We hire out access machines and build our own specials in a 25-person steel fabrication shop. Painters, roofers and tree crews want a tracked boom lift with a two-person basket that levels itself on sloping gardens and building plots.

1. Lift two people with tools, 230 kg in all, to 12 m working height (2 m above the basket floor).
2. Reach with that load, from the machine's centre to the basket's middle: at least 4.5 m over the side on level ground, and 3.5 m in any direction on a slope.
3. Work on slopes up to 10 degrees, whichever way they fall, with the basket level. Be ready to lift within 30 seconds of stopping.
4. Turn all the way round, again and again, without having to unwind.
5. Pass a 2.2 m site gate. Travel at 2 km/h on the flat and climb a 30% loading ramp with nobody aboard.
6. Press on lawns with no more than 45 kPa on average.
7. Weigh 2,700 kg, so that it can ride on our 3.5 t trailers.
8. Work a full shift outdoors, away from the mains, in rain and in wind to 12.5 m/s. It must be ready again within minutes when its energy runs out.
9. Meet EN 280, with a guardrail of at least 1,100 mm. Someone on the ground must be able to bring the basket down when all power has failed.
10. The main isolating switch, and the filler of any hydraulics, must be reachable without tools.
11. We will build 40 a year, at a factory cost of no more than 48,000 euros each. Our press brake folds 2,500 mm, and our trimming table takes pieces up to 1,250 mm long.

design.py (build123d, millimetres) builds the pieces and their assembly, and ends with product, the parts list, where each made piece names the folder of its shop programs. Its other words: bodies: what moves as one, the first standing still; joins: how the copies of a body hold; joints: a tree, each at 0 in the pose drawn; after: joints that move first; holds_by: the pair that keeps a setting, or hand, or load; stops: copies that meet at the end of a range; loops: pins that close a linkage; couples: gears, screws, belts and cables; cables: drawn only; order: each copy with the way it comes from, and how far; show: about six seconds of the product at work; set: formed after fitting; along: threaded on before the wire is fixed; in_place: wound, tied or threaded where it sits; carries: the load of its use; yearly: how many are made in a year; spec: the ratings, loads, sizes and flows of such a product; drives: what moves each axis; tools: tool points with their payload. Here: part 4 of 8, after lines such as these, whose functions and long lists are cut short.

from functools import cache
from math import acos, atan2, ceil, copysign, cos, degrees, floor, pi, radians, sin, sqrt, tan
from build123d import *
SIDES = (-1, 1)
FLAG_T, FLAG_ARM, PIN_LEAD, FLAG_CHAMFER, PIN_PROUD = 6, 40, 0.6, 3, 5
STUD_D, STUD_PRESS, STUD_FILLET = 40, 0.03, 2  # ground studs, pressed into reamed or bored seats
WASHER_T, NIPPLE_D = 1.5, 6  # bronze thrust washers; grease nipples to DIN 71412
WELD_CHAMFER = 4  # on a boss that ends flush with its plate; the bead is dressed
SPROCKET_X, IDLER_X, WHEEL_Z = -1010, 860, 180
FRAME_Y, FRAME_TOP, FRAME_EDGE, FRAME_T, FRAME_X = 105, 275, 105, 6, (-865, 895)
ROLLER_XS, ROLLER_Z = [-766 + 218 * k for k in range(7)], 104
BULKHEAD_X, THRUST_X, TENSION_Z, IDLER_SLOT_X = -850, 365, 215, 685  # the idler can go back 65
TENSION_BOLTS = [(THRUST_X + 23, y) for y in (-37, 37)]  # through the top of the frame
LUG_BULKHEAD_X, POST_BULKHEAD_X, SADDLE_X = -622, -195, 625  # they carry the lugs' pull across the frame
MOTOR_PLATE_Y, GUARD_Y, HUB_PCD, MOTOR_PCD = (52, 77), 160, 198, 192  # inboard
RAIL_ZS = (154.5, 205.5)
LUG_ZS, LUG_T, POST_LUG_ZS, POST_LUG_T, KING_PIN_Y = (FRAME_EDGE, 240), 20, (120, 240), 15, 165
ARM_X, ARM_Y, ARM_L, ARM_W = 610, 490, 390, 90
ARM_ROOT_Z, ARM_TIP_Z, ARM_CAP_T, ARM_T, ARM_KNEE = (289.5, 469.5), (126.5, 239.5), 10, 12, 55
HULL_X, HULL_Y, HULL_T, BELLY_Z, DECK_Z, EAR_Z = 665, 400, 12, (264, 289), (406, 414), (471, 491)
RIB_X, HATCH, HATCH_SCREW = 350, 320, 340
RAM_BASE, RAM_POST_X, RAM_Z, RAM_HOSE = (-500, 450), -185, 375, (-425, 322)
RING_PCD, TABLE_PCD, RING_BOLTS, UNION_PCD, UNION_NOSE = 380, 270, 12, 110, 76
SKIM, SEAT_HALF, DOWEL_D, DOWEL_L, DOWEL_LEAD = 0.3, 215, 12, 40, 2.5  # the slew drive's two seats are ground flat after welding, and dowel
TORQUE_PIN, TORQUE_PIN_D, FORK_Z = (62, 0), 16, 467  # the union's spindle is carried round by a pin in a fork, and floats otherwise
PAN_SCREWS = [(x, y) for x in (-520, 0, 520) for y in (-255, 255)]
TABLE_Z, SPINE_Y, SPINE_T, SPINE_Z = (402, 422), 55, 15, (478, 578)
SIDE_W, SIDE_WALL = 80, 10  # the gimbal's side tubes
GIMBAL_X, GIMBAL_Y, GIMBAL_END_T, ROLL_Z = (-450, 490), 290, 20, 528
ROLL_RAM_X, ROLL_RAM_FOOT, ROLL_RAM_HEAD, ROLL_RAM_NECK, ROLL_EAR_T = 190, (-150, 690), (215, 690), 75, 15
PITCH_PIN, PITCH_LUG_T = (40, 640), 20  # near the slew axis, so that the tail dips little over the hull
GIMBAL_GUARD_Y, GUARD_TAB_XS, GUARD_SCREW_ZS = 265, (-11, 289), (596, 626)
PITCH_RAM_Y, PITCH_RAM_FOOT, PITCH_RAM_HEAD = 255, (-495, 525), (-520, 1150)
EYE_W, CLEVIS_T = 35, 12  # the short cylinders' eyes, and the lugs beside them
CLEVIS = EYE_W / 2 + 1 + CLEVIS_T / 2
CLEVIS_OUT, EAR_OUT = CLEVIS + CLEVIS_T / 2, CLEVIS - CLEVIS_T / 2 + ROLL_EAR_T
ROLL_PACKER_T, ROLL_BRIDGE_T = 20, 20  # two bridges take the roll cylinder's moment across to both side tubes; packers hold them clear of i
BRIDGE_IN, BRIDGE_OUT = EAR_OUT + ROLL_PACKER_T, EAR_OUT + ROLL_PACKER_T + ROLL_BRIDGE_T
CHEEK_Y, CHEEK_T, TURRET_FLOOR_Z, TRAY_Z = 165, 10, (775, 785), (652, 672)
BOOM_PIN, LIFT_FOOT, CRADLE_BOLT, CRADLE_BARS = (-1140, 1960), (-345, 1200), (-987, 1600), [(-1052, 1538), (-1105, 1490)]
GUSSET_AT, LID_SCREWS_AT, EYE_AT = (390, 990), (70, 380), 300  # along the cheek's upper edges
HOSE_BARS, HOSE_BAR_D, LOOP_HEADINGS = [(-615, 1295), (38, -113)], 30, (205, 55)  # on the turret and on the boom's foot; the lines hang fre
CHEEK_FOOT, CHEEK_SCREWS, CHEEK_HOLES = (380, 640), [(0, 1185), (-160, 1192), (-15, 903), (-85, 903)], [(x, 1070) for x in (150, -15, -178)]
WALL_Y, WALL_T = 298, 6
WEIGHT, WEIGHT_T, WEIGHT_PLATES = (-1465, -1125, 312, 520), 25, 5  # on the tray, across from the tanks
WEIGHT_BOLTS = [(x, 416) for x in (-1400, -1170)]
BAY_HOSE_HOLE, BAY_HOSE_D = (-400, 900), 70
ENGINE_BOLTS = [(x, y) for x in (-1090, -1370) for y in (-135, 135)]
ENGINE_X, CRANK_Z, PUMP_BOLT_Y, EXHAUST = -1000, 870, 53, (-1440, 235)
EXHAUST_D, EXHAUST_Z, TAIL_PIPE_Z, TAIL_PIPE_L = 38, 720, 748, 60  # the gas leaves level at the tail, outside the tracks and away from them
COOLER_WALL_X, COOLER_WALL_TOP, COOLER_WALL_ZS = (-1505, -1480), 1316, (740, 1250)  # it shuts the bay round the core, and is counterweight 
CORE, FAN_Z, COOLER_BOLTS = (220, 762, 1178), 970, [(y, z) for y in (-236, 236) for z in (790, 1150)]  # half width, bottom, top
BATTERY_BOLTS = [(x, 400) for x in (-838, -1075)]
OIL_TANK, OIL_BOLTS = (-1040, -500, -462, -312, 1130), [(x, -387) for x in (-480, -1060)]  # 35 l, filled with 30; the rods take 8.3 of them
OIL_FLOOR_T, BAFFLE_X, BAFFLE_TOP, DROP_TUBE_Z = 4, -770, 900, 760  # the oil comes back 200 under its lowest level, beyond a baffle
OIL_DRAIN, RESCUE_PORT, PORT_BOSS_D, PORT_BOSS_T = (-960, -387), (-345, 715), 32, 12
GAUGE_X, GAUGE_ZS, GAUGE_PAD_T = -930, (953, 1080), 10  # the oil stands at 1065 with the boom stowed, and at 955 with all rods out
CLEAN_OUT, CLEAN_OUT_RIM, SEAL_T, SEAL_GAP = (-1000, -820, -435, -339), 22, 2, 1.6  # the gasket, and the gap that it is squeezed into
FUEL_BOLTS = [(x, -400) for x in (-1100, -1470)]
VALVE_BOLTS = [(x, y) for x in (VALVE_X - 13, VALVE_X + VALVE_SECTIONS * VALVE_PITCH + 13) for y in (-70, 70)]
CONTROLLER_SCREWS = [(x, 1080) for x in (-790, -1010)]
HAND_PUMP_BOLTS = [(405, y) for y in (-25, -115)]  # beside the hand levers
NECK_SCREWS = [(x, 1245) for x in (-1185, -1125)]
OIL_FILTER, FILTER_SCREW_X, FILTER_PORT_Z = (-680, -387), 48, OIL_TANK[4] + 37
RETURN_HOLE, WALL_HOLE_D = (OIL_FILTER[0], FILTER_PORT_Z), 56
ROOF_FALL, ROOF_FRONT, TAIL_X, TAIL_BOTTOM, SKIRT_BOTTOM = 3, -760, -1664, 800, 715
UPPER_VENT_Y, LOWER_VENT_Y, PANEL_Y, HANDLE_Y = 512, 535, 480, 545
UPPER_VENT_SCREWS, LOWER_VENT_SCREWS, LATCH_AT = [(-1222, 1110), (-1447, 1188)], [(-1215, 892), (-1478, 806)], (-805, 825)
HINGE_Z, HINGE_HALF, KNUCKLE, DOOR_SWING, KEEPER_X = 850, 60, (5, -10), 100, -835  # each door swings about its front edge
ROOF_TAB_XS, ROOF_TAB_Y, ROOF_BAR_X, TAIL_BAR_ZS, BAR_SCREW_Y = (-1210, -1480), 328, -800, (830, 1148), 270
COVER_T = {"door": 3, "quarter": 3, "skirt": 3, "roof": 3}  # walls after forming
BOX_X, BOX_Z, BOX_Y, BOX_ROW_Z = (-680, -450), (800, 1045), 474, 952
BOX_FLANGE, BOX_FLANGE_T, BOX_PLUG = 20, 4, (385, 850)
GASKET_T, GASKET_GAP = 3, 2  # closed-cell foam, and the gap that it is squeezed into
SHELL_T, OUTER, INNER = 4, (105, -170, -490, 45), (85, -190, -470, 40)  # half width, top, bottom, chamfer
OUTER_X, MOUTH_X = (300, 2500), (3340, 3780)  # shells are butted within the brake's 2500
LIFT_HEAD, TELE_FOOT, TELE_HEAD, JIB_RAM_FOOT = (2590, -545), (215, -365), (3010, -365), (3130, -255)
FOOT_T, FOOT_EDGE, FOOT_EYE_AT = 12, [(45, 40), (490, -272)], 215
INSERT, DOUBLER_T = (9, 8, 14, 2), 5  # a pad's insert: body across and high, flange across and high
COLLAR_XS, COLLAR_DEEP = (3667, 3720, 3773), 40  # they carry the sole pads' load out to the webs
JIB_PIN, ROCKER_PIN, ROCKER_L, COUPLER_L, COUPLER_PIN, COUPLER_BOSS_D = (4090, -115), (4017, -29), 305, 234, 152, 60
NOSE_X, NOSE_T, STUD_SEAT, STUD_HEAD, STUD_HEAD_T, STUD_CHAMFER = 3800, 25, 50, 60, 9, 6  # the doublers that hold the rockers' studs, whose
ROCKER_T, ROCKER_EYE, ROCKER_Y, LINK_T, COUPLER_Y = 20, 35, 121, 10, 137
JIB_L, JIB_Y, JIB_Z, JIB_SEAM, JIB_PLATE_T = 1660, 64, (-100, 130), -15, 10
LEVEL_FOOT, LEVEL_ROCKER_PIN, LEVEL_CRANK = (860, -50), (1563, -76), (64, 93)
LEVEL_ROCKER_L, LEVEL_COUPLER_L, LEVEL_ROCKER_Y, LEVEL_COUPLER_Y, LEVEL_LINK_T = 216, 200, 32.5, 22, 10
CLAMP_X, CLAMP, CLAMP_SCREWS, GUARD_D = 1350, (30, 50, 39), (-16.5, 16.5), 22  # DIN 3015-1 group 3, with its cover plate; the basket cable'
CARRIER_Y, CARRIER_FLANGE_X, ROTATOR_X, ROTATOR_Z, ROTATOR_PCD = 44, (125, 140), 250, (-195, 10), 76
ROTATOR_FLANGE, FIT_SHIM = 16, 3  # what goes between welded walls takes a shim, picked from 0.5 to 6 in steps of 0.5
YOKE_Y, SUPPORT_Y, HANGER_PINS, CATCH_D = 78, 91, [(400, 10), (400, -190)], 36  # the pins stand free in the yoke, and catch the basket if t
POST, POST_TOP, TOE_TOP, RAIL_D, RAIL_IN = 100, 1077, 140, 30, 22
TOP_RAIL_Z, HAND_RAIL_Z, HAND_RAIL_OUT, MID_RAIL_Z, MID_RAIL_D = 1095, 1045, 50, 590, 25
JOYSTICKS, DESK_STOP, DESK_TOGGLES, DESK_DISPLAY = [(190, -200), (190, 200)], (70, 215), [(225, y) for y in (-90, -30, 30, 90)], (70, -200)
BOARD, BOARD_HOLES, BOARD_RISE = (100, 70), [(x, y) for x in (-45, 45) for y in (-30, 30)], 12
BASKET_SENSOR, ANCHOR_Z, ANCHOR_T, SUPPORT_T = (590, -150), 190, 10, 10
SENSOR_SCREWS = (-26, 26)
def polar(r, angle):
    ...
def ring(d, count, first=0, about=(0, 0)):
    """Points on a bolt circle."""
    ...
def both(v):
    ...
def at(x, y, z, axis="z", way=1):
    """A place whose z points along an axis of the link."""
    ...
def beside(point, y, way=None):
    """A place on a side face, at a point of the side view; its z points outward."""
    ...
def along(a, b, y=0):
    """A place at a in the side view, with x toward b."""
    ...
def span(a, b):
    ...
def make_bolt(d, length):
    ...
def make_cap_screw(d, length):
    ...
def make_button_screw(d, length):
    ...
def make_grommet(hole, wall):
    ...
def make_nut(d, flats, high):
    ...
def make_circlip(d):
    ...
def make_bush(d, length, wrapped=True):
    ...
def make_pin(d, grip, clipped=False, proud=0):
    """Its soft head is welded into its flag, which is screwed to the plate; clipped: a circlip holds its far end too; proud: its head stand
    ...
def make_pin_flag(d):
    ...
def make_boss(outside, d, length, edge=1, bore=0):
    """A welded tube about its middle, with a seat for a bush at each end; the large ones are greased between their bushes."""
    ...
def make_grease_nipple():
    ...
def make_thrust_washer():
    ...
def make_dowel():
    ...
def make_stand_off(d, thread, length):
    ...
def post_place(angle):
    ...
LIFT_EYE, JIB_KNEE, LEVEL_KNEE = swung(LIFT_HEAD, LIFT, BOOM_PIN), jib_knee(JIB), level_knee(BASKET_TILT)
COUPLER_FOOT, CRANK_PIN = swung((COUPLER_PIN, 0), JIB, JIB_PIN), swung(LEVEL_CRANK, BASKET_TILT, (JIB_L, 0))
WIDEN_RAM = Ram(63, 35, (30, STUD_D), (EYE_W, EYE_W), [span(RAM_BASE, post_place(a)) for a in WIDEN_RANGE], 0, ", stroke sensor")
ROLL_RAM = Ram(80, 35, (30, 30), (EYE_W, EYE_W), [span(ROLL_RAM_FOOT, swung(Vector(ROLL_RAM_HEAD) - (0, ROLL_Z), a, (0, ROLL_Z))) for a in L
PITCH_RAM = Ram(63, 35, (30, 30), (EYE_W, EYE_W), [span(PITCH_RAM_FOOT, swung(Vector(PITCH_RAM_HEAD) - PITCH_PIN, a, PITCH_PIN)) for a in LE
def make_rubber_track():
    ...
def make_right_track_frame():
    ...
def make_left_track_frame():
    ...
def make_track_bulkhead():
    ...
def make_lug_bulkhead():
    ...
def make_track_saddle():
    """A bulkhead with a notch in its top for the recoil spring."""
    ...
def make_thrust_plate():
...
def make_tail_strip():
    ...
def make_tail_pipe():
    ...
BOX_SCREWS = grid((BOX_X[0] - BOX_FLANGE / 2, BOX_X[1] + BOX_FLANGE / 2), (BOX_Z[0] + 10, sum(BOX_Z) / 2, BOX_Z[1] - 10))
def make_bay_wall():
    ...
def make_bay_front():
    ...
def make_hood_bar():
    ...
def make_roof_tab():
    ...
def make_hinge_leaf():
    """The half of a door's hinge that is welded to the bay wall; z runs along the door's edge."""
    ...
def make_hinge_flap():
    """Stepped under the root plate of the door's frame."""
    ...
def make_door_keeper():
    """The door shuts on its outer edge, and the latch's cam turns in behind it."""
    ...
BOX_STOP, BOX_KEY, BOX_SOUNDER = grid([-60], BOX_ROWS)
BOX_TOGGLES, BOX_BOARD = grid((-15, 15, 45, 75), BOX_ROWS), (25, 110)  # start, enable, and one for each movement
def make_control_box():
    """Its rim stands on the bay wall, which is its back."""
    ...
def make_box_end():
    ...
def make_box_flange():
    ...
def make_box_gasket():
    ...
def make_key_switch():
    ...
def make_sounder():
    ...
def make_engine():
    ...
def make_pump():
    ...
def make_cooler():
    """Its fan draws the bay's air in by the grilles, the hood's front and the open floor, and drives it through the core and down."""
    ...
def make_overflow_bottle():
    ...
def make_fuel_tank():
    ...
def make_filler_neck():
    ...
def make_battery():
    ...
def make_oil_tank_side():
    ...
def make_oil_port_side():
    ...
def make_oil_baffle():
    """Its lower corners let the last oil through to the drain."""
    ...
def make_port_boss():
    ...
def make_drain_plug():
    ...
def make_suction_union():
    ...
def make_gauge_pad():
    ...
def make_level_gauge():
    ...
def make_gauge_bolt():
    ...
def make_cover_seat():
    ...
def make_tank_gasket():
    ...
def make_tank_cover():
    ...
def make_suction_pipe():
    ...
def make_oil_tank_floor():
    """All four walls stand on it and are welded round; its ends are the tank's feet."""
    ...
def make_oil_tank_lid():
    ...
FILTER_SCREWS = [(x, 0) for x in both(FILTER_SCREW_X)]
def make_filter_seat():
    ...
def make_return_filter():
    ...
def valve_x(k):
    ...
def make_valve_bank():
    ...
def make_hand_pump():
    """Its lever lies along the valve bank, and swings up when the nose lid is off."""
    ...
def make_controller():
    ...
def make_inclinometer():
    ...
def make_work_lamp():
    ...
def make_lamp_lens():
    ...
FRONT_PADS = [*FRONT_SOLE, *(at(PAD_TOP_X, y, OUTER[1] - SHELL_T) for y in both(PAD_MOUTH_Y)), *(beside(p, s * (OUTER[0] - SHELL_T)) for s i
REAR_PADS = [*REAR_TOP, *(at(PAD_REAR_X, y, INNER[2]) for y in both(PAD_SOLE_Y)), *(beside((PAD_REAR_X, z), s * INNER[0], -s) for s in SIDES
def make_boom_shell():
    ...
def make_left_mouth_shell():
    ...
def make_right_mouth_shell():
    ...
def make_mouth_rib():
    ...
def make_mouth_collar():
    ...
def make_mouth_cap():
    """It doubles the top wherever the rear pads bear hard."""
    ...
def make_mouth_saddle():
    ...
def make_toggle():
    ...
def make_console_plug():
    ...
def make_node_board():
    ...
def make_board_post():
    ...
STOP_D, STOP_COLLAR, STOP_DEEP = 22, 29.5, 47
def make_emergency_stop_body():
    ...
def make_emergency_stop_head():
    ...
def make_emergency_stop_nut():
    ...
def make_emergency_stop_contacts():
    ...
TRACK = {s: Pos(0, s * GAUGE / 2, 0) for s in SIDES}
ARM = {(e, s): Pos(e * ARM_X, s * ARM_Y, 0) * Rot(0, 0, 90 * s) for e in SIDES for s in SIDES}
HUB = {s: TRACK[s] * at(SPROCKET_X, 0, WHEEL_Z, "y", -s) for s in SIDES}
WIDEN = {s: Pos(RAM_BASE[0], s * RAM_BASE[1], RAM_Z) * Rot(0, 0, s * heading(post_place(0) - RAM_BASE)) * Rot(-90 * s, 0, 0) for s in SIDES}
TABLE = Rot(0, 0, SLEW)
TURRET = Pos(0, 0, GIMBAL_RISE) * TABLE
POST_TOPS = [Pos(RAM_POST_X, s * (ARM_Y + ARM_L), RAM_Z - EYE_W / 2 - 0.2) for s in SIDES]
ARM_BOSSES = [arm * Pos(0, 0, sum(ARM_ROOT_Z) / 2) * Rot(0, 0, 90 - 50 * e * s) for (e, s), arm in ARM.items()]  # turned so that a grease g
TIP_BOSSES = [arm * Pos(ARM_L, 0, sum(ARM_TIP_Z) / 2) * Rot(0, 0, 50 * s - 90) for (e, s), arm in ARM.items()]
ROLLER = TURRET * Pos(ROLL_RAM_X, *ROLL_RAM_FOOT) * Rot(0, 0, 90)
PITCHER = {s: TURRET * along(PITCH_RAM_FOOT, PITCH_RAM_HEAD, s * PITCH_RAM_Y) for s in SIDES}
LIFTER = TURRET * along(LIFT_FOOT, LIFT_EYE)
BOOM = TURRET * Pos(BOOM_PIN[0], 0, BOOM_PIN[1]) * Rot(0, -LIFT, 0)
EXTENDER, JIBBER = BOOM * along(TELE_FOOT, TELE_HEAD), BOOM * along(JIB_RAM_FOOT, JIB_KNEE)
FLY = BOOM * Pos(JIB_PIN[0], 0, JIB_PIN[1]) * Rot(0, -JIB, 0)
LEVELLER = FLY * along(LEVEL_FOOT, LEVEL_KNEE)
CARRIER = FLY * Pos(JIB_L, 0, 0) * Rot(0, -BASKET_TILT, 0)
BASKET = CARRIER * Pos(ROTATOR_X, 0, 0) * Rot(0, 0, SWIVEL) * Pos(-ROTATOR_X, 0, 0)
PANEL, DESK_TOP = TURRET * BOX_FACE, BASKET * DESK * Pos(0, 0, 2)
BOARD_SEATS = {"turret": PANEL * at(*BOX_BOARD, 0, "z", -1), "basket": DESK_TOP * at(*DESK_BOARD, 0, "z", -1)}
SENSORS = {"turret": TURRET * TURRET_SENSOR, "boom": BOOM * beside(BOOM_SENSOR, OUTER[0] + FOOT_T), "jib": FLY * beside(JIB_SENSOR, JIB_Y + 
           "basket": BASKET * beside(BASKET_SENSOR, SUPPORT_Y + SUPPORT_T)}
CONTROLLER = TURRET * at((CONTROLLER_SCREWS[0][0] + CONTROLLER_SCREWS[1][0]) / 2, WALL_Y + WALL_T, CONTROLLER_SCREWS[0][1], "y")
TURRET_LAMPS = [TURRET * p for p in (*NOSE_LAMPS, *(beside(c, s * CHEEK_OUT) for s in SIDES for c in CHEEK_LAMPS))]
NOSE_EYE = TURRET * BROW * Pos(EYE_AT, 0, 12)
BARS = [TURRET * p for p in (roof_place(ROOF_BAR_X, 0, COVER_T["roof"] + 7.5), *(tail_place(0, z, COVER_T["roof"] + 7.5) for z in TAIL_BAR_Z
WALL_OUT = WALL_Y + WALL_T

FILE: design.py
STAND_OFFS = {"upper": UPPER_VENT_Y - COVER_T["quarter"], "lower": LOWER_VENT_Y - COVER_T["skirt"]}
HINGES = {s: TURRET * DOOR_EDGES[s] for s in SIDES}
LATCHES = {s: TURRET * beside(LATCH_AT, s * HANDLE_Y) for s in SIDES}
PANEL_PLUG = TURRET * at(BOX_X[0], *BOX_PLUG, "x", -1)
OIL_PORTS = [TURRET * at(*OIL_DRAIN, TRAY_Z[1] - PORT_BOSS_T, "z", -1), TURRET * at(OIL_TANK[1] + 3 + PORT_BOSS_T, *RESCUE_PORT, "x")]
CLEAN_OUT_SEAT = TURRET * Pos(0, 0, OIL_TANK[4] + 13)
CLAMP_SEAT = FLY * Pos(CLAMP_X, 0, JIB_Z[1] - SHELL_T + JIB_PLATE_T)


def middle(pair):
    return sum(pair) / 2


def ends(place, length):
    """The two mouths of a boss."""
    return [place * at(0, 0, w * length / 2, "z", w) for w in SIDES]


def on_side(place, s):
    """A place on the left side, or its like on the right."""
    plane, across = Plane(place), lambda v: (v.X, s * v.Y, v.Z)
    return Plane(across(plane.origin), x_dir=across(plane.x_dir), z_dir=across(plane.z_dir)).location


def flag(place):
    return place * Pos(0, 0, FLAG_T / 2)


def nipple(boss, outside):
    return boss * at(0, outside / 2, 0, "y")


def pinned(link, p, y, angle=0, way=None):
    """The place of a pin's head on a side face, its flag turned to an angle of the side view."""
    way = way or copysign(1, y)
    return link * beside(p, y, way) * Rot(0, 0, -angle * way)


PINS = {  # the places of each pin's head
    "arm root": [ARM[e, s] * Pos(0, 0, EAR_Z[1]) * Rot(0, 0, 180) for e in SIDES for s in SIDES],
    "arm tip": [ARM[e, s] * Pos(ARM_L, 0, LUG_ZS[1] + LUG_T) for e in SIDES for s in SIDES],
    "ram": [Pos(RAM_BASE[0], s * RAM_BASE[1], RAM_Z + CLEVIS_OUT) * Rot(0, 0, 45 - 90 * s) for s in SIDES],
    "gimbal": [TURRET * at(x, 0, ROLL_Z, "x", w) * Rot(0, 0, -90 * w) for x, w in zip(GIMBAL_X, SIDES)],
    "roll foot": [TURRET * at(ROLL_RAM_X + EAR_OUT, *ROLL_RAM_FOOT, "x") * Rot(0, 0, -90)],
    "roll head": [TURRET * at(ROLL_RAM_X + BRIDGE_OUT, *ROLL_RAM_HEAD, "x") * Rot(0, 0, -60)],
    "pitch foot": [pinned(TURRET, PITCH_RAM_FOOT, s * (PITCH_RAM_Y - CLEVIS_OUT), -45, -s) for s in SIDES],
    "pitch head": [pinned(TURRET, PITCH_RAM_HEAD, s * (PITCH_RAM_Y + CLEVIS_OUT), 90) for s in SIDES],
    "pitch": [pinned(TURRET, PITCH_PIN, PITCH_Y, -90)],
    "boom": [pinned(TURRET, BOOM_PIN, CHEEK_OUT, -90)],
    "lift foot": [pinned(TURRET, LIFT_FOOT, CHEEK_OUT, -90)],
    "lift head": [pinned(BOOM, LIFT_HEAD, OUTER[0] + FOOT_T, 90)],
    "telescope": [pinned(BOOM, TELE_FOOT, OUTER[0] + FOOT_T)],
    "head": [pinned(BOOM, p, INNER[0]) for p in (TELE_HEAD, JIB_RAM_FOOT)],
    "jib": [pinned(BOOM, JIB_PIN, INNER[0] + NOSE_T)],
    "link": [pinned(BOOM * along(COUPLER_FOOT, JIB_KNEE), (x, 0), COUPLER_Y + LINK_T / 2, a) for x, a in ((0, 0), (COUPLER_L, 180))],
    "level ram": [pinned(FLY, LEVEL_FOOT, JIB_Y + 6)],
    "rocker": [pinned(FLY, LEVEL_ROCKER_PIN, JIB_Y + JIB_PLATE_T, 180)],
    "knee": [pinned(FLY * along(LEVEL_KNEE, LEVEL_ROCKER_PIN), (0, 0), LEVEL_ROCKER_Y + LEVEL_LINK_T / 2)],
    "crank": [pinned(CARRIER, LEVEL_CRANK, CARRIER_Y + 5, -90)],
    "carrier": [pinned(FLY, (JIB_L, 0), JIB_Y + JIB_PLATE_T, -45)],
    "hanger": [pinned(BASKET, p, SUPPORT_Y + SUPPORT_T, a) for p, a in zip(HANGER_PINS, (-90, 90))],
}


# ---------------------------------------------------------------- words for the product's description
S355, ALU_SHEET, ALU_TUBE, PIN_STEEL = "structural steel S355", "aluminium 5052-H32", "aluminium 6063-T6", "alloy steel 42CrMo4"
GREY, RED, WHITE, BLACK = "#3b3f46 paint", "#d42a24 paint", "#f1f1ef plastic", "#26282c plastic"
UP, DOWN = [0, 0, 1], [0, 0, -1]
HAND = {-1: "left", 1: "right"}


def point(place, *p):
    return [round(c, 4) for c in (place * Pos(*p) if p else place).position]


def way(axis, place=Pos()):
    """A direction of a link, "+x" or (x, y, z), in the product's frame."""
    local = Vector([int(axis[0] + "1") * (axis[1] == a) for a in "xyz"] if isinstance(axis, str) else axis).normalized()
    return [round(c, 7) for c in (place * Pos(local)).position - place.position]


def each(name, first, last):
    return [f"{name}-{k}" for k in range(first, last + 1)]


def made(material, finish, *names):
    return {name: {"folder": name.lower().replace(" ", "_"), "material": material, "finish": finish} for name in names}


def threads(d, axis, centres, start, end, male=False, pitch=None):
    spot = lambda c, h: [*c[: "xyz".index(axis)], h, *c["xyz".index(axis) :]]
    pitch = pitch or {6: 1, 8: 1.25, 10: 1.5, 12: 1.75, 16: 2}[d]
    return [{"male": male, "d": d, "pitch": pitch, "from": spot(c, start), "to": spot(c, end)} for c in centres]


def joined(how, host, *others):
    return [[other, host, how] for other in others]


def paired(how, hosts, others):
    """Each host with its equal share of the others."""
    return [[other, hosts[k * len(hosts) // len(others)], how] for k, other in enumerate(others)]


def put(copies, direction, travel):
    return {"put": copies, "from": direction, "travel": travel}


def put_by(copies, *moves):
    return {"put": copies, "path": [[c * travel for c in direction] for direction, travel in moves]}


def hinge(name, on, moves, place, limits=None, pose=0):
    joint = {"name": name, "type": "hinge", "on": on, "moves": moves, "at": point(place), "axis": way("+z", place)}
    return joint | ({"range": [round(a - pose, 2) for a in limits]} if limits else {})


def slide(name, on, moves, place, limits=None, axis="+x"):
    joint = {"name": name, "type": "slide", "on": on, "moves": moves, "at": point(place), "axis": way(axis, place)}
    return joint | ({"range": [round(s, 2) for s in limits]} if limits else {})


def loop(a, b, place):
    return {"between": [a, b], "at": point(place), "axis": way("+z", place)}


def pivot(link, p=(0, 0), y=0):
    """A cross pin of a link, at a point of its side view; turning about it raises what lies ahead."""
    return link * beside(p, y, -1)


def flag_pins(places, pins, flags, screws, travel, aside=None):
    """The steps for pins whose heads lie at these places: each is welded to its flag, pushed in and screwed down; aside: its way there."""
    steps = []
    for place, pin, tab, screw in zip(places, pins, flags, screws):
        out, name = way("+z", place), pin.lower().replace("-", " ")
        steps += [{"group": name, "steps": [{"put": [pin]}, put([tab], out, 10)]}, put_by([f"@{name}"], (out, travel), *[aside] * bool(aside)), put([screw], out, 20)]
    return steps


def front_pads(numbers, bolts, travel):
    """The steps for pads of the outer boom: each takes its inserts and shim, is slid in from the mouth and bolted from outside."""
    steps = []
    for n, k in enumerate(numbers):
        place = BOOM * FRONT_PADS[k - 1]
        steps += [{"group": f"front pad {k}", "steps": [{"put": [f"Wear pad-{k}"]}, put(each("Pad insert", 2 * k - 1, 2 * k), way("-z", place), 20), put([f"Pad shim-{k}"], way("+z", place), 5)]},
                  put([f"@front pad {k}"], way("+x", BOOM), travel), put(bolts[2 * n : 2 * n + 2], way("+z", place), 30)]
    return steps


def rear_pads(shims, screws):
    """The steps for the pads of the inner boom: each takes its sleeves, and is screwed on from outside."""
    steps = []
    for k, place in enumerate(REAR_PADS, 1):
        out = way("-z", BOOM * place)
        steps += [{"group": f"rear pad {k}", "steps": [{"put": [f"Rear pad-{k}"]}, put(each("Pad sleeve", 2 * k - 1, 2 * k), out, 20)]},
                  put([shims[k - 1]], out, 5), put([f"@rear pad {k}"], out, 5), put(screws[2 * k - 2 : 2 * k], out, 30)]
    return steps


def drive(joint, by, rated, peak, speed):
    return {"joint": joint, "by": by, "rated": rated, "peak": peak, "speed": speed, "brake": True}


def cylinder(piece, k=1):
    return [f"{piece} barrel-{k}", f"{piece} rod-{k}"]


def cable(d, finish, *stations):
    """Each station: a body, its frame, and points there with the cable's direction."""
    return {"d": d, "finish": finish, "through": [[body, point(frame, *p), way(w, frame)] for body, frame, *run in stations for p, w in zip(run[::2], run[1::2])]}


def hose(d, *stations):
    return cable(d, "black rubber", *stations)


def twin(d, side, *stations, lines=2):
    """Lines that run side by side, as a rule the two of a double-acting drive; side: the way from one to the next where they start."""
    run, across, rows = hose(d, *stations), Vector(way(side, stations[0][1])), [[] for _ in range(lines)]
    last = Vector(run["through"][0][2])
    for body, p, w in run["through"]:
        across -= (last + Vector(w)) * across.dot(Vector(w)) / (1 + last.dot(Vector(w)))
        last = Vector(w)
        for k, row in enumerate(rows):
            row.append([body, point(Pos(Vector(p) + across * (k - (lines - 1) / 2) * (d + 1))), w])
    return [run | {"through": row} for row in rows]


def port(section, side):
    return (valve_x(section), 30 * side, TURRET_FLOOR_Z[1] + 110)


def lift_loop(d, y, *onward):
    """A line lies on the turret's hose bar, hangs free under the cheeks, and is strapped to the boom's foot bar, close to the pin."""
    ways = [polar(1, a) for a in LOOP_HEADINGS]
    spots = [Vector(bar) + polar((HOSE_BAR_D + d) / 2, a + turn) for bar, a, turn in zip(HOSE_BARS, LOOP_HEADINGS, (-90, 90))]
    (a, u), (b, v) = (((p.X, y, p.Y), (w.X, 0, w.Y)) for p, w in zip(spots, ways))
    return ("turret", TURRET, a, u), ("boom", BOOM, b, v, (b[0] + 125, y, b[2]), (v[0], 0, -v[2]), *onward)


def ram_bight(y, *onward):
    """A line goes round behind the lift ram's foot and back under its eye: a bight that opens as the ram stands up."""
    return ("turret", TURRET, (-140, y, 1028), (-1, 0, 0.3), (-306, y, 1056), "-x", (-355, y, 1105), "+z"), ("lift ram", LIFTER, (-8, y, -55), "+x", *onward)


def wire(d, *stations):
    return cable(d, "black plastic", *stations)


# each lead: its body and panel, its plug on the node board, and the place and depth of the part that it ends on
PANEL_LEADS = [
    *[(body, face, (27, -27), (stop[0] - 8, stop[1]), STOP_DEEP) for body, face, stop in (("turret", PANEL, BOX_STOP), ("basket", DESK_TOP, DESK_STOP))],
    *[(body, face, (-36 + 2.5 * k, -27), p, 28) for body, face, toggles in (("turret", PANEL, BOX_TOGGLES[2::3]), ("basket", DESK_TOP, DESK_TOGGLES)) for k, p in enumerate(toggles)],
    *[("basket", DESK_TOP, (x, -27), p, 45) for x, p in zip((-11, 9), JOYSTICKS)],
    ("basket", DESK_TOP, (-12, 27), DESK_DISPLAY, 25),
]

# each cylinder: the body of its barrel, the bodies at foot and head, its place and its length as it stands
CYLINDERS = [
    *[(f"{HAND[s]} ram", "chassis", f"{HAND[s]} track", WIDEN[s], span(RAM_BASE, post_place(0))) for s in SIDES],
    ("roll ram", "slew table", "gimbal", ROLLER, span(ROLL_RAM_FOOT, ROLL_RAM_HEAD)),
    *[(f"{HAND[-s]} pitch ram", "gimbal", "turret", PITCHER[s], span(PITCH_RAM_FOOT, PITCH_RAM_HEAD)) for s in SIDES],
    ("lift ram", "turret", "boom", LIFTER, span(LIFT_FOOT, LIFT_EYE)),
    ("jib ram", "inner boom", "jib coupler", JIBBER, span(JIB_RAM_FOOT, JIB_KNEE)),
    ("level ram", "jib", "level rocker", LEVELLER, span(LEVEL_FOOT, LEVEL_KNEE)),
]
DROP_BAR_LIFT = TOP_RAIL_Z - RAIL_D / 2 - MID_RAIL_Z - MID_RAIL_D / 2 - 44

if __name__ == "__main__":
    assembly = Compound(children=[
        # centre frame
        Pos(0, 0, middle(BELLY_Z)) * make_belly_plate(),  # Belly plate
        *[Pos(*p, BELLY_Z[1] - DOWEL_L / 2) * make_dowel() for p in ring(RING_PCD, 2)],  # Dowel
        *[Pos(e * RIB_X, 0, 0) * make_hull_rib() for e in SIDES],  # Hull rib
        *[Pos(0, s * (HULL_Y - HULL_T / 2), 0) * make_hull_side() for s in SIDES],  # Hull side
        *[Pos(e * (HULL_X - HULL_T / 2), 0, 0) * make_hull_end() for e in SIDES],  # Hull end
        Pos(0, 0, middle(DECK_Z)) * make_deck(),  # Deck
        *[Pos(e * ARM_X, s * ARM_Y, middle(EAR_Z)) * Rot(0, 0, 90 - 90 * s) * make_hull_ear() for e in SIDES for s in SIDES],  # Hull ear
        *[Pos(RAM_BASE[0], s * RAM_BASE[1], RAM_Z + w * CLEVIS) * Rot(0, 0, 90 - 90 * s) * make_ram_lug() for s in SIDES for w in SIDES],  # Ram lug
        *[Rot(0, 0, a) * Pos(0, 0, DECK_Z[1] + 6) * make_tow_eye() for a in (0, 180)],  # Tow eye
        Pos() * make_slew_housing(),  # Slew housing
        TABLE * make_slew_ring(),  # Slew ring
        *[at(*p, BELLY_Z[0], "z", -1) * make_bolt(16, 50) for p in ring(RING_PCD, RING_BOLTS, 15)],  # Bolt M16x50
        Pos() * make_union_body(),  # Union body
        TABLE * make_union_spindle(),  # Union spindle
        *[at(*p, BELLY_Z[0], "z", -1) * make_bolt(8, 40) for p in ring(UNION_PCD, 4, 45)],  # Bolt M8x40
        Pos() * make_belly_pan(),  # Belly pan
        *[at(*p, BELLY_Z[0] - 4, "z", -1) * make_bolt(8, 16) for p in PAN_SCREWS],  # Bolt M8x16
        *[Rot(0, 0, a) * Pos(0, 0, DECK_Z[1] + 1.5) * make_hatch_cover() for a in (0, 180)],  # Hatch cover
        *[Pos(*p, DECK_Z[1] + 3) * make_button_screw(8, 12) for p in HATCH_SCREWS],  # Button screw M8x12
        # swing arms
        *[ARM[e, s] * Pos(0, w * (ARM_W - ARM_T) / 2, 0) * make_arm_web() for e in SIDES for s in SIDES for w in SIDES],  # Arm web
        *[ARM[e, s] * along(*ARM_TOP) * Pos(0, 0, -4 - ARM_T / 2) * make_arm_top() for e in SIDES for s in SIDES],  # Arm top
        *[ARM[e, s] * along(*ARM_SOLE) * Pos(0, 0, 4 + ARM_T / 2) * make_arm_sole() for e in SIDES for s in SIDES],  # Arm sole
        *[ARM[e, s] * Pos(x, 0, z) * Rot(0, 0, 180 * (x > 0)) * make_arm_cap() for e in SIDES for s in SIDES for x, (low, high) in ((0, ARM_ROOT_Z), (ARM_L, ARM_TIP_Z)) for z in (low + ARM_CAP_T / 2, high - ARM_CAP_T / 2)],  # Arm cap
        *[p * make_boss(66, 40, ARM_ROOT_Z[1] - ARM_ROOT_Z[0], WELD_CHAMFER) for p in ARM_BOSSES],  # Arm boss
        *[p * make_boss(66, 40, SHORT_BOSS, WELD_CHAMFER) for p in TIP_BOSSES],  # Short boss
        *[nipple(p, 66) * make_grease_nipple() for pair in zip(ARM_BOSSES, TIP_BOSSES) for p in pair],  # Grease nipple
        *[arm * Pos(0, 0, ARM_ROOT_Z[1] + WASHER_T / 2) * make_thrust_washer() for arm in ARM.values()],  # Thrust washer
        *[arm * Pos(ARM_L, 0, ARM_TIP_Z[0] - WASHER_T / 2) * make_thrust_washer() for arm in ARM.values()],  # Thrust washer
        *[ARM[e, s] * p * Pos(0, 0, -40) * make_bush(40, 40) for e in SIDES for s in SIDES for x, zs in ((0, ARM_ROOT_Z), (ARM_L, ARM_TIP_Z)) for p in ends(Pos(x, 0, middle(zs)), zs[1] - zs[0])],  # Bush 40x40
        *[p * make_pin(40, EAR_Z[1] - BELLY_Z[0]) for p in PINS["arm root"]],  # Arm root pin
        *[flag(p) * make_pin_flag(40) for p in PINS["arm root"]],  # Pin flag 40
        *[p * Pos(FLAG_ARM, 0, FLAG_T) * make_bolt(8, 16) for p in PINS["arm root"]],  # Bolt M8x16
        # track units
        *[TRACK[s] * make_left_track_frame() for s in SIDES],  # Left track frame
        *[TRACK[s] * make_right_track_frame() for s in SIDES],  # Right track frame
        *[TRACK[s] * Pos(THRUST_X + 5, 0, 0) * make_thrust_plate() for s in SIDES],  # Thrust plate
        *[TRACK[s] * Pos(BULKHEAD_X + 10, 0, 0) * make_track_bulkhead() for s in SIDES],  # Track bulkhead
        *[TRACK[s] * Pos(POST_BULKHEAD_X, 0, 0) * make_track_bulkhead() for s in SIDES],  # Track bulkhead
        *[TRACK[s] * Pos(LUG_BULKHEAD_X, 0, 0) * Rot(0, 0, 90 + 90 * s) * make_lug_bulkhead() for s in SIDES],  # Lug bulkhead
        *[TRACK[s] * Pos(SADDLE_X, 0, 0) * Rot(0, 0, 90 + 90 * s) * make_track_saddle() for s in SIDES],  # Track saddle
        *[TRACK[s] * Pos(0, w * (FRAME_Y - FRAME_T - 13.5), z) * make_idler_rail() for s in SIDES for w in SIDES for z in RAIL_ZS],  # Idler rail
        *[TRACK[s] * Pos(0, -s * middle(MOTOR_PLATE_Y), 0) * make_motor_plate() for s in SIDES],  # Motor plate
        *[TRACK[s] * beside(p, -s * GUARD_Y) * make_stand_off(20, 8, GUARD_Y - MOTOR_PLATE_Y[1]) for s in SIDES for p in GUARD_POSTS],  # Guard post
        *[TRACK[s] * make_belt_skid() for s in SIDES],  # Belt skid
        *[TRACK[s] * Pos(e * ARM_X, 0, z + LUG_T / 2) * Rot(0, 0, 90 + 90 * s) * make_arm_lug() for e in SIDES for s in SIDES for z in LUG_ZS],  # Arm lug
        *[TRACK[s] * Pos(RAM_POST_X, 0, z + POST_LUG_T / 2) * Rot(0, 0, 90 + 90 * s) * make_post_lug() for s in SIDES for z in POST_LUG_ZS],  # Post lug
        *[p * make_ram_post() for p in POST_TOPS],  # Ram post
        *[p * make_post_stud() for p in POST_TOPS],  # Post stud
        *[TRACK[s] * make_tensioner() for s in SIDES],  # Tensioner
        *[TRACK[s] * at(IDLER_X, 0, WHEEL_Z, "y") * make_idler() for s in SIDES],  # Idler
        *[TRACK[s] * Pos(*p, FRAME_TOP) * make_bolt(12, 25) for s in SIDES for p in TENSION_BOLTS],  # Bolt M12x25
        *[TRACK[s] * at(x, 0, ROLLER_Z, "y") * make_roller_shaft() for s in SIDES for x in ROLLER_XS],  # Roller shaft
        *[TRACK[s] * at(x, 0, ROLLER_Z, "y") * make_roller() for s in SIDES for x in ROLLER_XS],  # Roller
        *[TRACK[s] * beside((x, ROLLER_Z), w * FRAME_Y) * make_bolt(12, 25) for s in SIDES for x in ROLLER_XS for w in SIDES],  # Bolt M12x25
        *[HUB[s] * make_travel_motor() for s in SIDES],  # Travel motor
        *[HUB[s] * make_travel_hub() for s in SIDES],  # Travel hub
        *[HUB[s] * Pos(*p, MOTOR_PLATE_Y[1]) * make_bolt(12, 40) for s in SIDES for p in ring(MOTOR_PCD, 6)],  # Bolt M12x40
        *[HUB[s] * make_sprocket() for s in SIDES],  # Sprocket
        *[HUB[s] * at(*p, -10, "z", -1) * make_cap_screw(10, 40) for s in SIDES for p in ring(HUB_PCD, 8)],  # Cap screw M10x40
        *[TRACK[s] * Pos(0, -s * (GUARD_Y + 3), 0) * make_motor_guard() for s in SIDES],  # Motor guard
        *[TRACK[s] * beside(p, -s * (GUARD_Y + 6)) * make_button_screw(8, 20) for s in SIDES for p in GUARD_POSTS],  # Button screw M8x20
        *[WIDEN[s] * WIDEN_RAM.barrel() for s in SIDES],  # Widening ram barrel
        *[WIDEN[s] * WIDEN_RAM.out(span(RAM_BASE, post_place(0))) * WIDEN_RAM.piston_rod() for s in SIDES],  # Widening ram rod
        *[p * Pos(0, 0, EYE_W + 0.45) * make_circlip(STUD_D) for p in POST_TOPS],  # Circlip 40
        *[p * make_pin(40, LUG_ZS[1] + LUG_T - LUG_ZS[0]) for p in PINS["arm tip"]],  # Arm tip pin
        *[flag(p) * make_pin_flag(40) for p in PINS["arm tip"]],  # Pin flag 40
        *[p * Pos(FLAG_ARM, 0, FLAG_T) * make_bolt(8, 16) for p in PINS["arm tip"]],  # Bolt M8x16
        *[p * make_pin(30, 2 * CLEVIS_OUT) for p in PINS["ram"]],  # Clevis pin
        *[flag(p) * make_pin_flag(30) for p in PINS["ram"]],  # Pin flag 30
        *[p * Pos(FLAG_ARM, 0, FLAG_T) * make_bolt(8, 16) for p in PINS["ram"]],  # Bolt M8x16
        *[TRACK[s] * make_rubber_track() for s in SIDES],  # Rubber track
        # slew table and levelling gimbal
        TABLE * Pos(0, 0, middle(TABLE_Z)) * make_slew_table(),  # Slew table
        *[TURRET * Pos(0, s * (SPINE_Y + SPINE_T / 2), 0) * make_spine_web() for s in SIDES],  # Spine web
        *[TURRET * Pos(x + w * (SHORT_BOSS / 2 - 9), 0, 0) * make_spine_plate() for x in ROLL_BOSS_XS for w in SIDES],  # Spine plate
        *[TURRET * at(x, 0, ROLL_Z, "x") * make_boss(66, 40, SHORT_BOSS, WELD_CHAMFER) for x in ROLL_BOSS_XS],  # Short boss
        *[TURRET * Pos(ROLL_RAM_X + w * (EAR_OUT - ROLL_EAR_T / 2), 0, 0) * make_roll_mast() for w in SIDES],  # Roll mast
        TURRET * Pos(0, 0, SPINE_Z[0] + 6) * make_spine_sole(),  # Spine sole
        *[p * Pos(0, 0, -40) * make_bush(40, 40) for x in ROLL_BOSS_XS for p in ends(TURRET * at(x, 0, ROLL_Z, "x"), SHORT_BOSS)],  # Bush 40x40
        *[TABLE * Pos(*p, TABLE_Z[1]) * make_cap_screw(16, 45) for p in ring(TABLE_PCD, RING_BOLTS, 15)],  # Cap screw M16x45
        TABLE * Pos(0, 0, FORK_Z) * make_union_fork(),  # Union fork
        *[TABLE * at(*p, TABLE_Z[0] + DOWEL_L / 2, "z", -1) * make_dowel() for p in ring(TABLE_PCD, 2)],  # Dowel
        *[nipple(TURRET * at(x, 0, ROLL_Z, "x"), 66) * make_grease_nipple() for x in ROLL_BOSS_XS],  # Grease nipple
        *[TURRET * Pos(0, s * (GIMBAL_Y - SIDE_W / 2), ROLL_Z) * make_gimbal_side() for s in SIDES],  # Gimbal side
        *[TURRET * Pos(x, 0, 0) * make_gimbal_end() for x in (GIMBAL_X[0] + GIMBAL_END_T / 2, GIMBAL_X[1] - GIMBAL_END_T / 2)],  # Gimbal end
        *[TURRET * Pos(0, s * (PITCH_Y - PITCH_LUG_T / 2), 0) * make_pitch_lug() for s in SIDES],  # Pitch lug
        *[TURRET * Pos(0, s * PITCH_RAM_Y + w * CLEVIS, 0) * make_pitch_ram_lug() for s in SIDES for w in SIDES],  # Pitch ram lug
        *[TURRET * Pos(ROLL_RAM_X + w * (EAR_OUT - ROLL_EAR_T / 2), 0, 0) * make_roll_ear() for w in SIDES],  # Roll ear
        *[TURRET * Pos(ROLL_RAM_X + w * (BRIDGE_IN - ROLL_PACKER_T / 2), 0, 0) * make_roll_packer() for w in SIDES],  # Roll packer
        *[TURRET * Pos(ROLL_RAM_X + w * (BRIDGE_OUT - ROLL_BRIDGE_T / 2), 0, 0) * make_roll_bridge() for w in SIDES],  # Roll bridge
        *[TURRET * Pos(x, s * (GIMBAL_GUARD_Y - 6), 0) * make_guard_tab() for s in SIDES for x in GUARD_TAB_XS],  # Guard tab
        *[TURRET * Pos(0, s * (GIMBAL_GUARD_Y + 2), 0) * make_gimbal_guard() for s in SIDES],  # Gimbal guard
        *[TURRET * beside(p, s * (GIMBAL_GUARD_Y + 4)) * make_bolt(8, 16) for s in SIDES for p in GUARD_SCREWS],  # Bolt M8x16
        *[p * make_pin(40, 2 * (JIB_Y + JIB_PLATE_T)) for p in PINS["gimbal"]],  # Gimbal pin
        *[flag(p) * make_pin_flag(40) for p in PINS["gimbal"]],  # Pin flag 40
        *[p * Pos(FLAG_ARM, 0, FLAG_T) * make_bolt(8, 16) for p in PINS["gimbal"]],  # Bolt M8x16

        ROLLER * ROLL_RAM.barrel(),  # Roll ram barrel
        ROLLER * ROLL_RAM.out(span(ROLL_RAM_FOOT, ROLL_RAM_HEAD)) * ROLL_RAM.piston_rod(),  # Roll ram rod
        *[p * make_pin(30, 2 * EAR_OUT) for p in PINS["roll foot"]],  # Roll pin
        *[flag(p) * make_pin_flag(30) for p in PINS["roll foot"]],  # Pin flag 30
        *[p * Pos(FLAG_ARM, 0, FLAG_T) * make_bolt(8, 16) for p in PINS["roll foot"]],  # Bolt M8x16
        *[p * make_pin(30, 2 * BRIDGE_OUT) for p in PINS["roll head"]],  # Bridge pin
        *[flag(p) * make_pin_flag(30) for p in PINS["roll head"]],  # Pin flag 30
        *[p * Pos(FLAG_ARM, 0, FLAG_T) * make_bolt(8, 16) for p in PINS["roll head"]],  # Bolt M8x16
        *[PITCHER[s] * PITCH_RAM.barrel() for s in SIDES],  # Pitch ram barrel
        *[PITCHER[s] * PITCH_RAM.out(span(PITCH_RAM_FOOT, PITCH_RAM_HEAD)) * PITCH_RAM.piston_rod() for s in SIDES],  # Pitch ram rod
        *[p * make_pin(30, 2 * CLEVIS_OUT) for p in PINS["pitch foot"]],  # Clevis pin
        *[flag(p) * make_pin_flag(30) for p in PINS["pitch foot"]],  # Pin flag 30
        *[p * Pos(FLAG_ARM, 0, FLAG_T) * make_bolt(8, 16) for p in PINS["pitch foot"]],  # Bolt M8x16
        # turret
        TURRET * Pos(0, 0, middle(TRAY_Z)) * make_engine_tray(),  # Engine tray
        TURRET * Pos(-646, 0, 0) * make_back_web(),  # Back web
        TURRET * Pos(0, 0, middle(TURRET_FLOOR_Z)) * make_turret_floor(),  # Turret floor
        *[TURRET * Pos(0, s * (CHEEK_Y + CHEEK_T / 2), 0) * make_cheek() for s in SIDES],  # Cheek
        TURRET * Pos(40, 0, 0) * make_front_web(),  # Front web
        TURRET * beside(HOSE_BARS[0], -CHEEK_Y, 1) * make_hose_bar(),  # Hose bar
        *[TURRET * Pos(BOOM_PIN[0], s * (CHEEK_Y - 7.5), BOOM_PIN[1]) * make_cheek_ring() for s in SIDES],  # Cheek ring
        TURRET * Pos(-1208, 0, 0) * make_head_board(),  # Head board
        *[TURRET * RAKE * Pos(0, s * (CHEEK_OUT + 27.5), -4) * make_cheek_flange() for s in SIDES],  # Cheek flange
        *[TURRET * RAKE * Pos(x, s * CHEEK_OUT, 0) * Rot(0, 0, 90 - 90 * s) * make_cheek_gusset() for s in SIDES for x in GUSSET_AT],  # Cheek gusset
        TURRET * beside(PITCH_PIN, 0, 1) * Rot(0, 0, -90) * make_boss(66, 40, PITCH_BOSS, 0, PITCH_BORE),  # Pitch boss
        nipple(TURRET * beside(PITCH_PIN, 0, 1) * Rot(0, 0, -90), 66) * make_grease_nipple(),  # Grease nipple
        *[TURRET * Pos(PITCH_RAM_HEAD[0] + w * 55, s * CHEEK_OUT, 0) * Rot(0, 0, 90 - 90 * s) * make_ram_gusset() for s in SIDES for w in SIDES],  # Ram gusset
        *[TURRET * Pos(PITCH_RAM_HEAD[0], s * PITCH_RAM_Y + w * CLEVIS, PITCH_RAM_HEAD[1]) * make_ram_cheek() for w in SIDES for s in SIDES],  # Ram cheek
        *[NOSE_EYE * Pos(0, s * (CHEEK_OUT + 12.5), 0) * make_eye_seat() for s in SIDES],  # Eye seat
        *[TURRET * Pos(190, s * CHEEK_OUT, 835) * Rot(0, 0, 90 - 90 * s) * make_side_shelf() for s in SIDES],  # Side shelf
        TURRET * make_nose(),  # Nose
        *[TURRET * p * Pos(0, 0, -8) * make_lamp_seat() for p in NOSE_LAMPS],  # Lamp seat
        *[TURRET * Pos(0, 0, TRAY_Z[1] + z) * make_bumper() for z in (10, 30)],  # Bumper
        *[TURRET * Pos(-100, s * CHEEK_OUT, 0) * Rot(0, 0, 90 - 90 * s) * make_bay_front() for s in SIDES],  # Bay front
        *[TURRET * Pos(0, s * (WALL_Y + WALL_T / 2), 0) * make_bay_wall() for s in SIDES],  # Bay wall
        *[p * make_hood_bar() for p in BARS],  # Hood bar
        TURRET * make_tail_strip(),  # Tail strip
        TURRET * at(TAIL_X - 12, EXHAUST[1], TAIL_PIPE_Z, "x") * make_tail_pipe(),  # Tail pipe
        *[TURRET * roof_place(x, s * ROOF_TAB_Y, COVER_T["door"] + 5) * Rot(0, 0, 90 - 90 * s) * make_roof_tab() for s in SIDES for x in ROOF_TAB_XS],  # Roof tab
        *[TURRET * beside(p, s * STAND_OFFS["upper"]) * make_stand_off(16, 6, STAND_OFFS["upper"] - WALL_OUT) for s in SIDES for p in UPPER_VENT_SCREWS],  # Upper vent post
        *[TURRET * beside(p, s * STAND_OFFS["lower"]) * make_stand_off(16, 6, STAND_OFFS["lower"] - WALL_OUT) for s in SIDES for p in LOWER_VENT_SCREWS],  # Lower vent post
        *[TURRET * Pos(KEEPER_X, 0, 0) * Rot(0, 0, 90 - 90 * s) * make_door_keeper() for s in SIDES],  # Door keeper
        *[HINGES[s] * make_hinge_leaf() for s in SIDES],  # Hinge leaf
        *[HINGES[s] * make_hinge_flap() for s in SIDES],  # Hinge flap
        *[TURRET * beside(p, s * CHEEK_OUT) * make_button_screw(8, 10) for s in SIDES for p in CHEEK_SCREWS],  # Button screw M8x10
        *[p * Pos(0, 0, -40) * make_bush(40, 40) for p in ends(TURRET * beside(PITCH_PIN, 0, 1), PITCH_BOSS)],  # Bush 40x40
        *[TURRET * Pos(0, 0, TRAY_Z[1] + (k + 0.5) * WEIGHT_T) * make_counterweight() for k in range(WEIGHT_PLATES)],  # Counterweight
        *[TURRET * Pos(*p, TRAY_Z[1] + WEIGHT_PLATES * WEIGHT_T) * make_bolt(16, 140) for p in WEIGHT_BOLTS],  # Bolt M16x140
        *[TURRET * beside(BAY_HOSE_HOLE, s * CHEEK_OUT) * make_grommet(BAY_HOSE_D, CHEEK_T) for s in SIDES],  # Grommet
        TURRET * beside(RETURN_HOLE, -WALL_Y - WALL_T) * make_grommet(WALL_HOLE_D, WALL_T),  # Wall grommet
        *[p * make_pin(40, 2 * PITCH_Y, False, PIN_PROUD) for p in PINS["pitch"]],  # Pitch pin
        *[flag(p) * make_pin_flag(40) for p in PINS["pitch"]],  # Pin flag 40
        *[p * Pos(FLAG_ARM, 0, FLAG_T) * make_bolt(8, 16) for p in PINS["pitch"]],  # Bolt M8x16
        *[p * make_pin(30, 2 * CLEVIS_OUT) for p in PINS["pitch head"]],  # Clevis pin
        *[flag(p) * make_pin_flag(30) for p in PINS["pitch head"]],  # Pin flag 30
        *[p * Pos(FLAG_ARM, 0, FLAG_T) * make_bolt(8, 16) for p in PINS["pitch head"]],  # Bolt M8x16
        # power unit
        TURRET * make_engine(),  # Engine
        TURRET * make_pump(),  # Pump
        *[TURRET * at(ENGINE_X + 12, y, CRANK_Z, "x") * make_cap_screw(10, 30) for y in both(PUMP_BOLT_Y)],  # Cap screw M10x30
        *[TURRET * Pos(*p, TRAY_Z[1] + 8) * make_cap_screw(10, 25) for p in ENGINE_BOLTS],  # Cap screw M10x25
        TURRET * make_cooler(),  # Cooler
        TURRET * Pos(middle(COOLER_WALL_X), 0, 0) * make_cooler_wall(),  # Cooler wall
        *[TURRET * Pos(0, s * (WALL_Y - FIT_SHIM / 2), 0) * make_wall_shim() for s in SIDES],  # Wall shim
        *[TURRET * at(COOLER_WALL_X[1] + 4, *p, "x") * make_cap_screw(10, 25) for p in COOLER_BOLTS],  # Cap screw M10x25
        *[TURRET * beside(p, s * WALL_OUT) * make_cap_screw(10, 25) for s in SIDES for p in COOLER_WALL_SCREWS],  # Cap screw M10x25
        TURRET * make_fuel_tank(),  # Fuel tank
        *[TURRET * Pos(*p, TRAY_Z[1] + 8) * make_cap_screw(10, 25) for p in FUEL_BOLTS],  # Cap screw M10x25
        TURRET * make_filler_neck(),  # Filler neck
        TURRET * make_overflow_bottle(),  # Overflow bottle
        *[TURRET * beside(p, -WALL_OUT) * make_cap_screw(6, 14) for p in NECK_SCREWS],  # Cap screw M6x14
        TURRET * make_oil_tank_lid(),  # Oil tank lid
        TURRET * Pos(0, 0, TRAY_Z[1] + OIL_FLOOR_T / 2) * make_oil_tank_floor(),  # Oil tank floor
        TURRET * Pos(0, OIL_TANK[2] + 1.5, 0) * make_oil_tank_side(),  # Oil tank side
        TURRET * Pos(0, OIL_TANK[3] - 1.5, 0) * make_oil_port_side(),  # Oil port side
        TURRET * make_suction_pipe(),  # Suction pipe
        TURRET * Pos(*OIL_FILTER, OIL_TANK[4] + 9) * make_filter_seat(),  # Filter seat
        TURRET * Pos(BAFFLE_X, 0, 0) * make_oil_baffle(),  # Oil baffle
        *[p * Pos(0, 0, -PORT_BOSS_T / 2) * make_port_boss() for p in OIL_PORTS],  # Port boss
        OIL_PORTS[0] * make_drain_plug(),  # Drain plug
        OIL_PORTS[1] * make_suction_union(),  # Suction union
        TURRET * Pos(0, OIL_TANK[2] - GAUGE_PAD_T / 2, 0) * make_gauge_pad(),  # Gauge pad
        TURRET * Pos(0, OIL_TANK[2] - GAUGE_PAD_T - 8, 0) * make_level_gauge(),  # Level gauge
        *[TURRET * beside((GAUGE_X, z), OIL_TANK[2] - GAUGE_PAD_T - 16) * make_gauge_bolt() for z in GAUGE_ZS],  # Gauge bolt
        CLEAN_OUT_SEAT * Pos(0, 0, -5) * make_cover_seat(),  # Cover seat
        CLEAN_OUT_SEAT * Pos(0, 0, SEAL_T / 2) * make_tank_gasket(),  # Tank gasket
        CLEAN_OUT_SEAT * Pos(0, 0, SEAL_GAP + 2.5) * make_tank_cover(),  # Tank cover
        *[TURRET * Pos(*p, TRAY_Z[1] + OIL_FLOOR_T) * make_cap_screw(10, 20) for p in OIL_BOLTS],  # Cap screw M10x20
        TURRET * Pos(*OIL_FILTER, OIL_TANK[4] + 15) * make_return_filter(),  # Return filter
        *[TURRET * Pos(*OIL_FILTER, OIL_TANK[4] + 23) * Pos(*p) * make_bolt(8, 16) for p in FILTER_SCREWS],  # Bolt M8x16
        TURRET * make_battery(),  # Battery
        *[TURRET * Pos(*p, TRAY_Z[1] + 8) * make_cap_screw(10, 25) for p in BATTERY_BOLTS],  # Cap screw M10x25
        TURRET * make_valve_bank(),  # Valve bank
        *[TURRET * Pos(*p, TURRET_FLOOR_Z[1] + 8) * make_cap_screw(10, 20) for p in VALVE_BOLTS],  # Cap screw M10x20
        TURRET * make_hand_pump(),  # Hand pump
        *[TURRET * Pos(*p, TURRET_FLOOR_Z[1] + 8) * make_bolt(8, 16) for p in HAND_PUMP_BOLTS],  # Bolt M8x16
        CONTROLLER * make_controller(),  # Controller
        *[CONTROLLER * Pos(x, 0, 5) * make_cap_screw(6, 12) for x in both((CONTROLLER_SCREWS[0][0] - CONTROLLER_SCREWS[1][0]) / 2)],  # Cap screw M6x12
        SENSORS["turret"] * make_inclinometer(),  # Inclinometer
        *[SENSORS["turret"] * Pos(x, 0, 5) * make_cap_screw(6, 14) for x in SENSOR_SCREWS],  # Cap screw M6x14
        TURRET * make_control_box(),  # Control box
        *[TURRET * Pos(0, 0, z) * make_box_end() for z in (BOX_Z[0] + 1, BOX_Z[1] - 1)],  # Box end
        TURRET * Pos(0, WALL_OUT + GASKET_GAP + BOX_FLANGE_T / 2, 0) * make_box_flange(),  # Box flange
        TURRET * Pos(0, WALL_OUT + GASKET_T / 2, 0) * make_box_gasket(),  # Box gasket
        PANEL_PLUG * make_console_plug(),  # Console plug
        PANEL_PLUG * at(0, 0, -2, "z", -1) * make_nut(32, 38, 6),  # Panel nut
        PANEL * Pos(*BOX_KEY) * make_key_switch(),  # Key switch
        PANEL * Pos(*BOX_SOUNDER) * make_sounder(),  # Sounder
        *[PANEL * at(*p, -2, "z", -1) * make_nut(22, 27, 5) for p in (BOX_KEY, BOX_SOUNDER)],  # Barrel nut
        *[BOARD_SEATS["turret"] * Pos(*p) * make_board_post() for p in BOARD_HOLES],  # Board post
        PANEL * Pos(*BOX_STOP) * make_emergency_stop_body(),  # Stop body
        PANEL * Pos(*BOX_STOP) * make_emergency_stop_head(),  # Stop head
        PANEL * Pos(*BOX_STOP) * make_emergency_stop_nut(),  # Stop nut
        PANEL * Pos(*BOX_STOP) * make_emergency_stop_contacts(),  # Stop contacts
        *[PANEL * Pos(*p) * Rot(0, 0, 90) * make_toggle() for p in BOX_TOGGLES],  # Toggle
        *[PANEL * Pos(*p) * make_nut(12, 15, 3) for p in BOX_TOGGLES],  # Toggle nut
        BOARD_SEATS["turret"] * Pos(0, 0, BOARD_RISE) * make_node_board(),  # Node board
        *[BOARD_SEATS["turret"] * Pos(*p, BOARD_RISE + 1.6) * make_cap_screw(3, 6) for p in BOARD_HOLES],  # Cap screw M3x6
        *[TURRET * beside(p, WALL_OUT + GASKET_GAP + BOX_FLANGE_T) * make_cap_screw(6, 12) for p in BOX_SCREWS],  # Cap screw M6x12
        *[p * make_work_lamp() for p in TURRET_LAMPS],  # Work lamp
        *[p * Pos(0, 0, 40.5) * make_lamp_lens() for p in TURRET_LAMPS],  # Lamp lens
        *[p * at(0, 0, -CHEEK_T, "z", -1) * make_nut(8, 13, 9.5) for p in TURRET_LAMPS[2:]],  # Lock nut M8
        *[TURRET * Pos(0, s * (CHEEK_OUT + 5), 0) * make_cradle_arm() for s in SIDES],  # Cradle arm
        *[TURRET * beside(p, -CHEEK_OUT, 1) * make_cradle_bar() for p in CRADLE_BARS],  # Cradle bar
        *[TURRET * beside(CRADLE_BOLT, s * (CHEEK_OUT + 10)) * make_bolt(10, 20) for s in SIDES],  # Bolt M10x20
        # boom
        *[BOOM * Pos(middle(OUTER_X), 0, 0) * Rot(0, 0, a) * make_boom_shell() for a in (0, 180)],  # Boom shell
        BOOM * make_left_mouth_shell(),  # Left mouth shell
        BOOM * make_right_mouth_shell(),  # Right mouth shell
        *[BOOM * Pos(0, s * (OUTER[0] + 4), 0) * make_mouth_rib() for s in SIDES],  # Mouth rib
        BOOM * Pos(0, 0, OUTER[1] + DOUBLER_T / 2) * make_mouth_cap(),  # Mouth cap
        BOOM * make_mouth_saddle(),  # Mouth saddle
        *[BOOM * Pos(x, 0, 0) * make_mouth_collar() for x in COLLAR_XS],  # Mouth collar
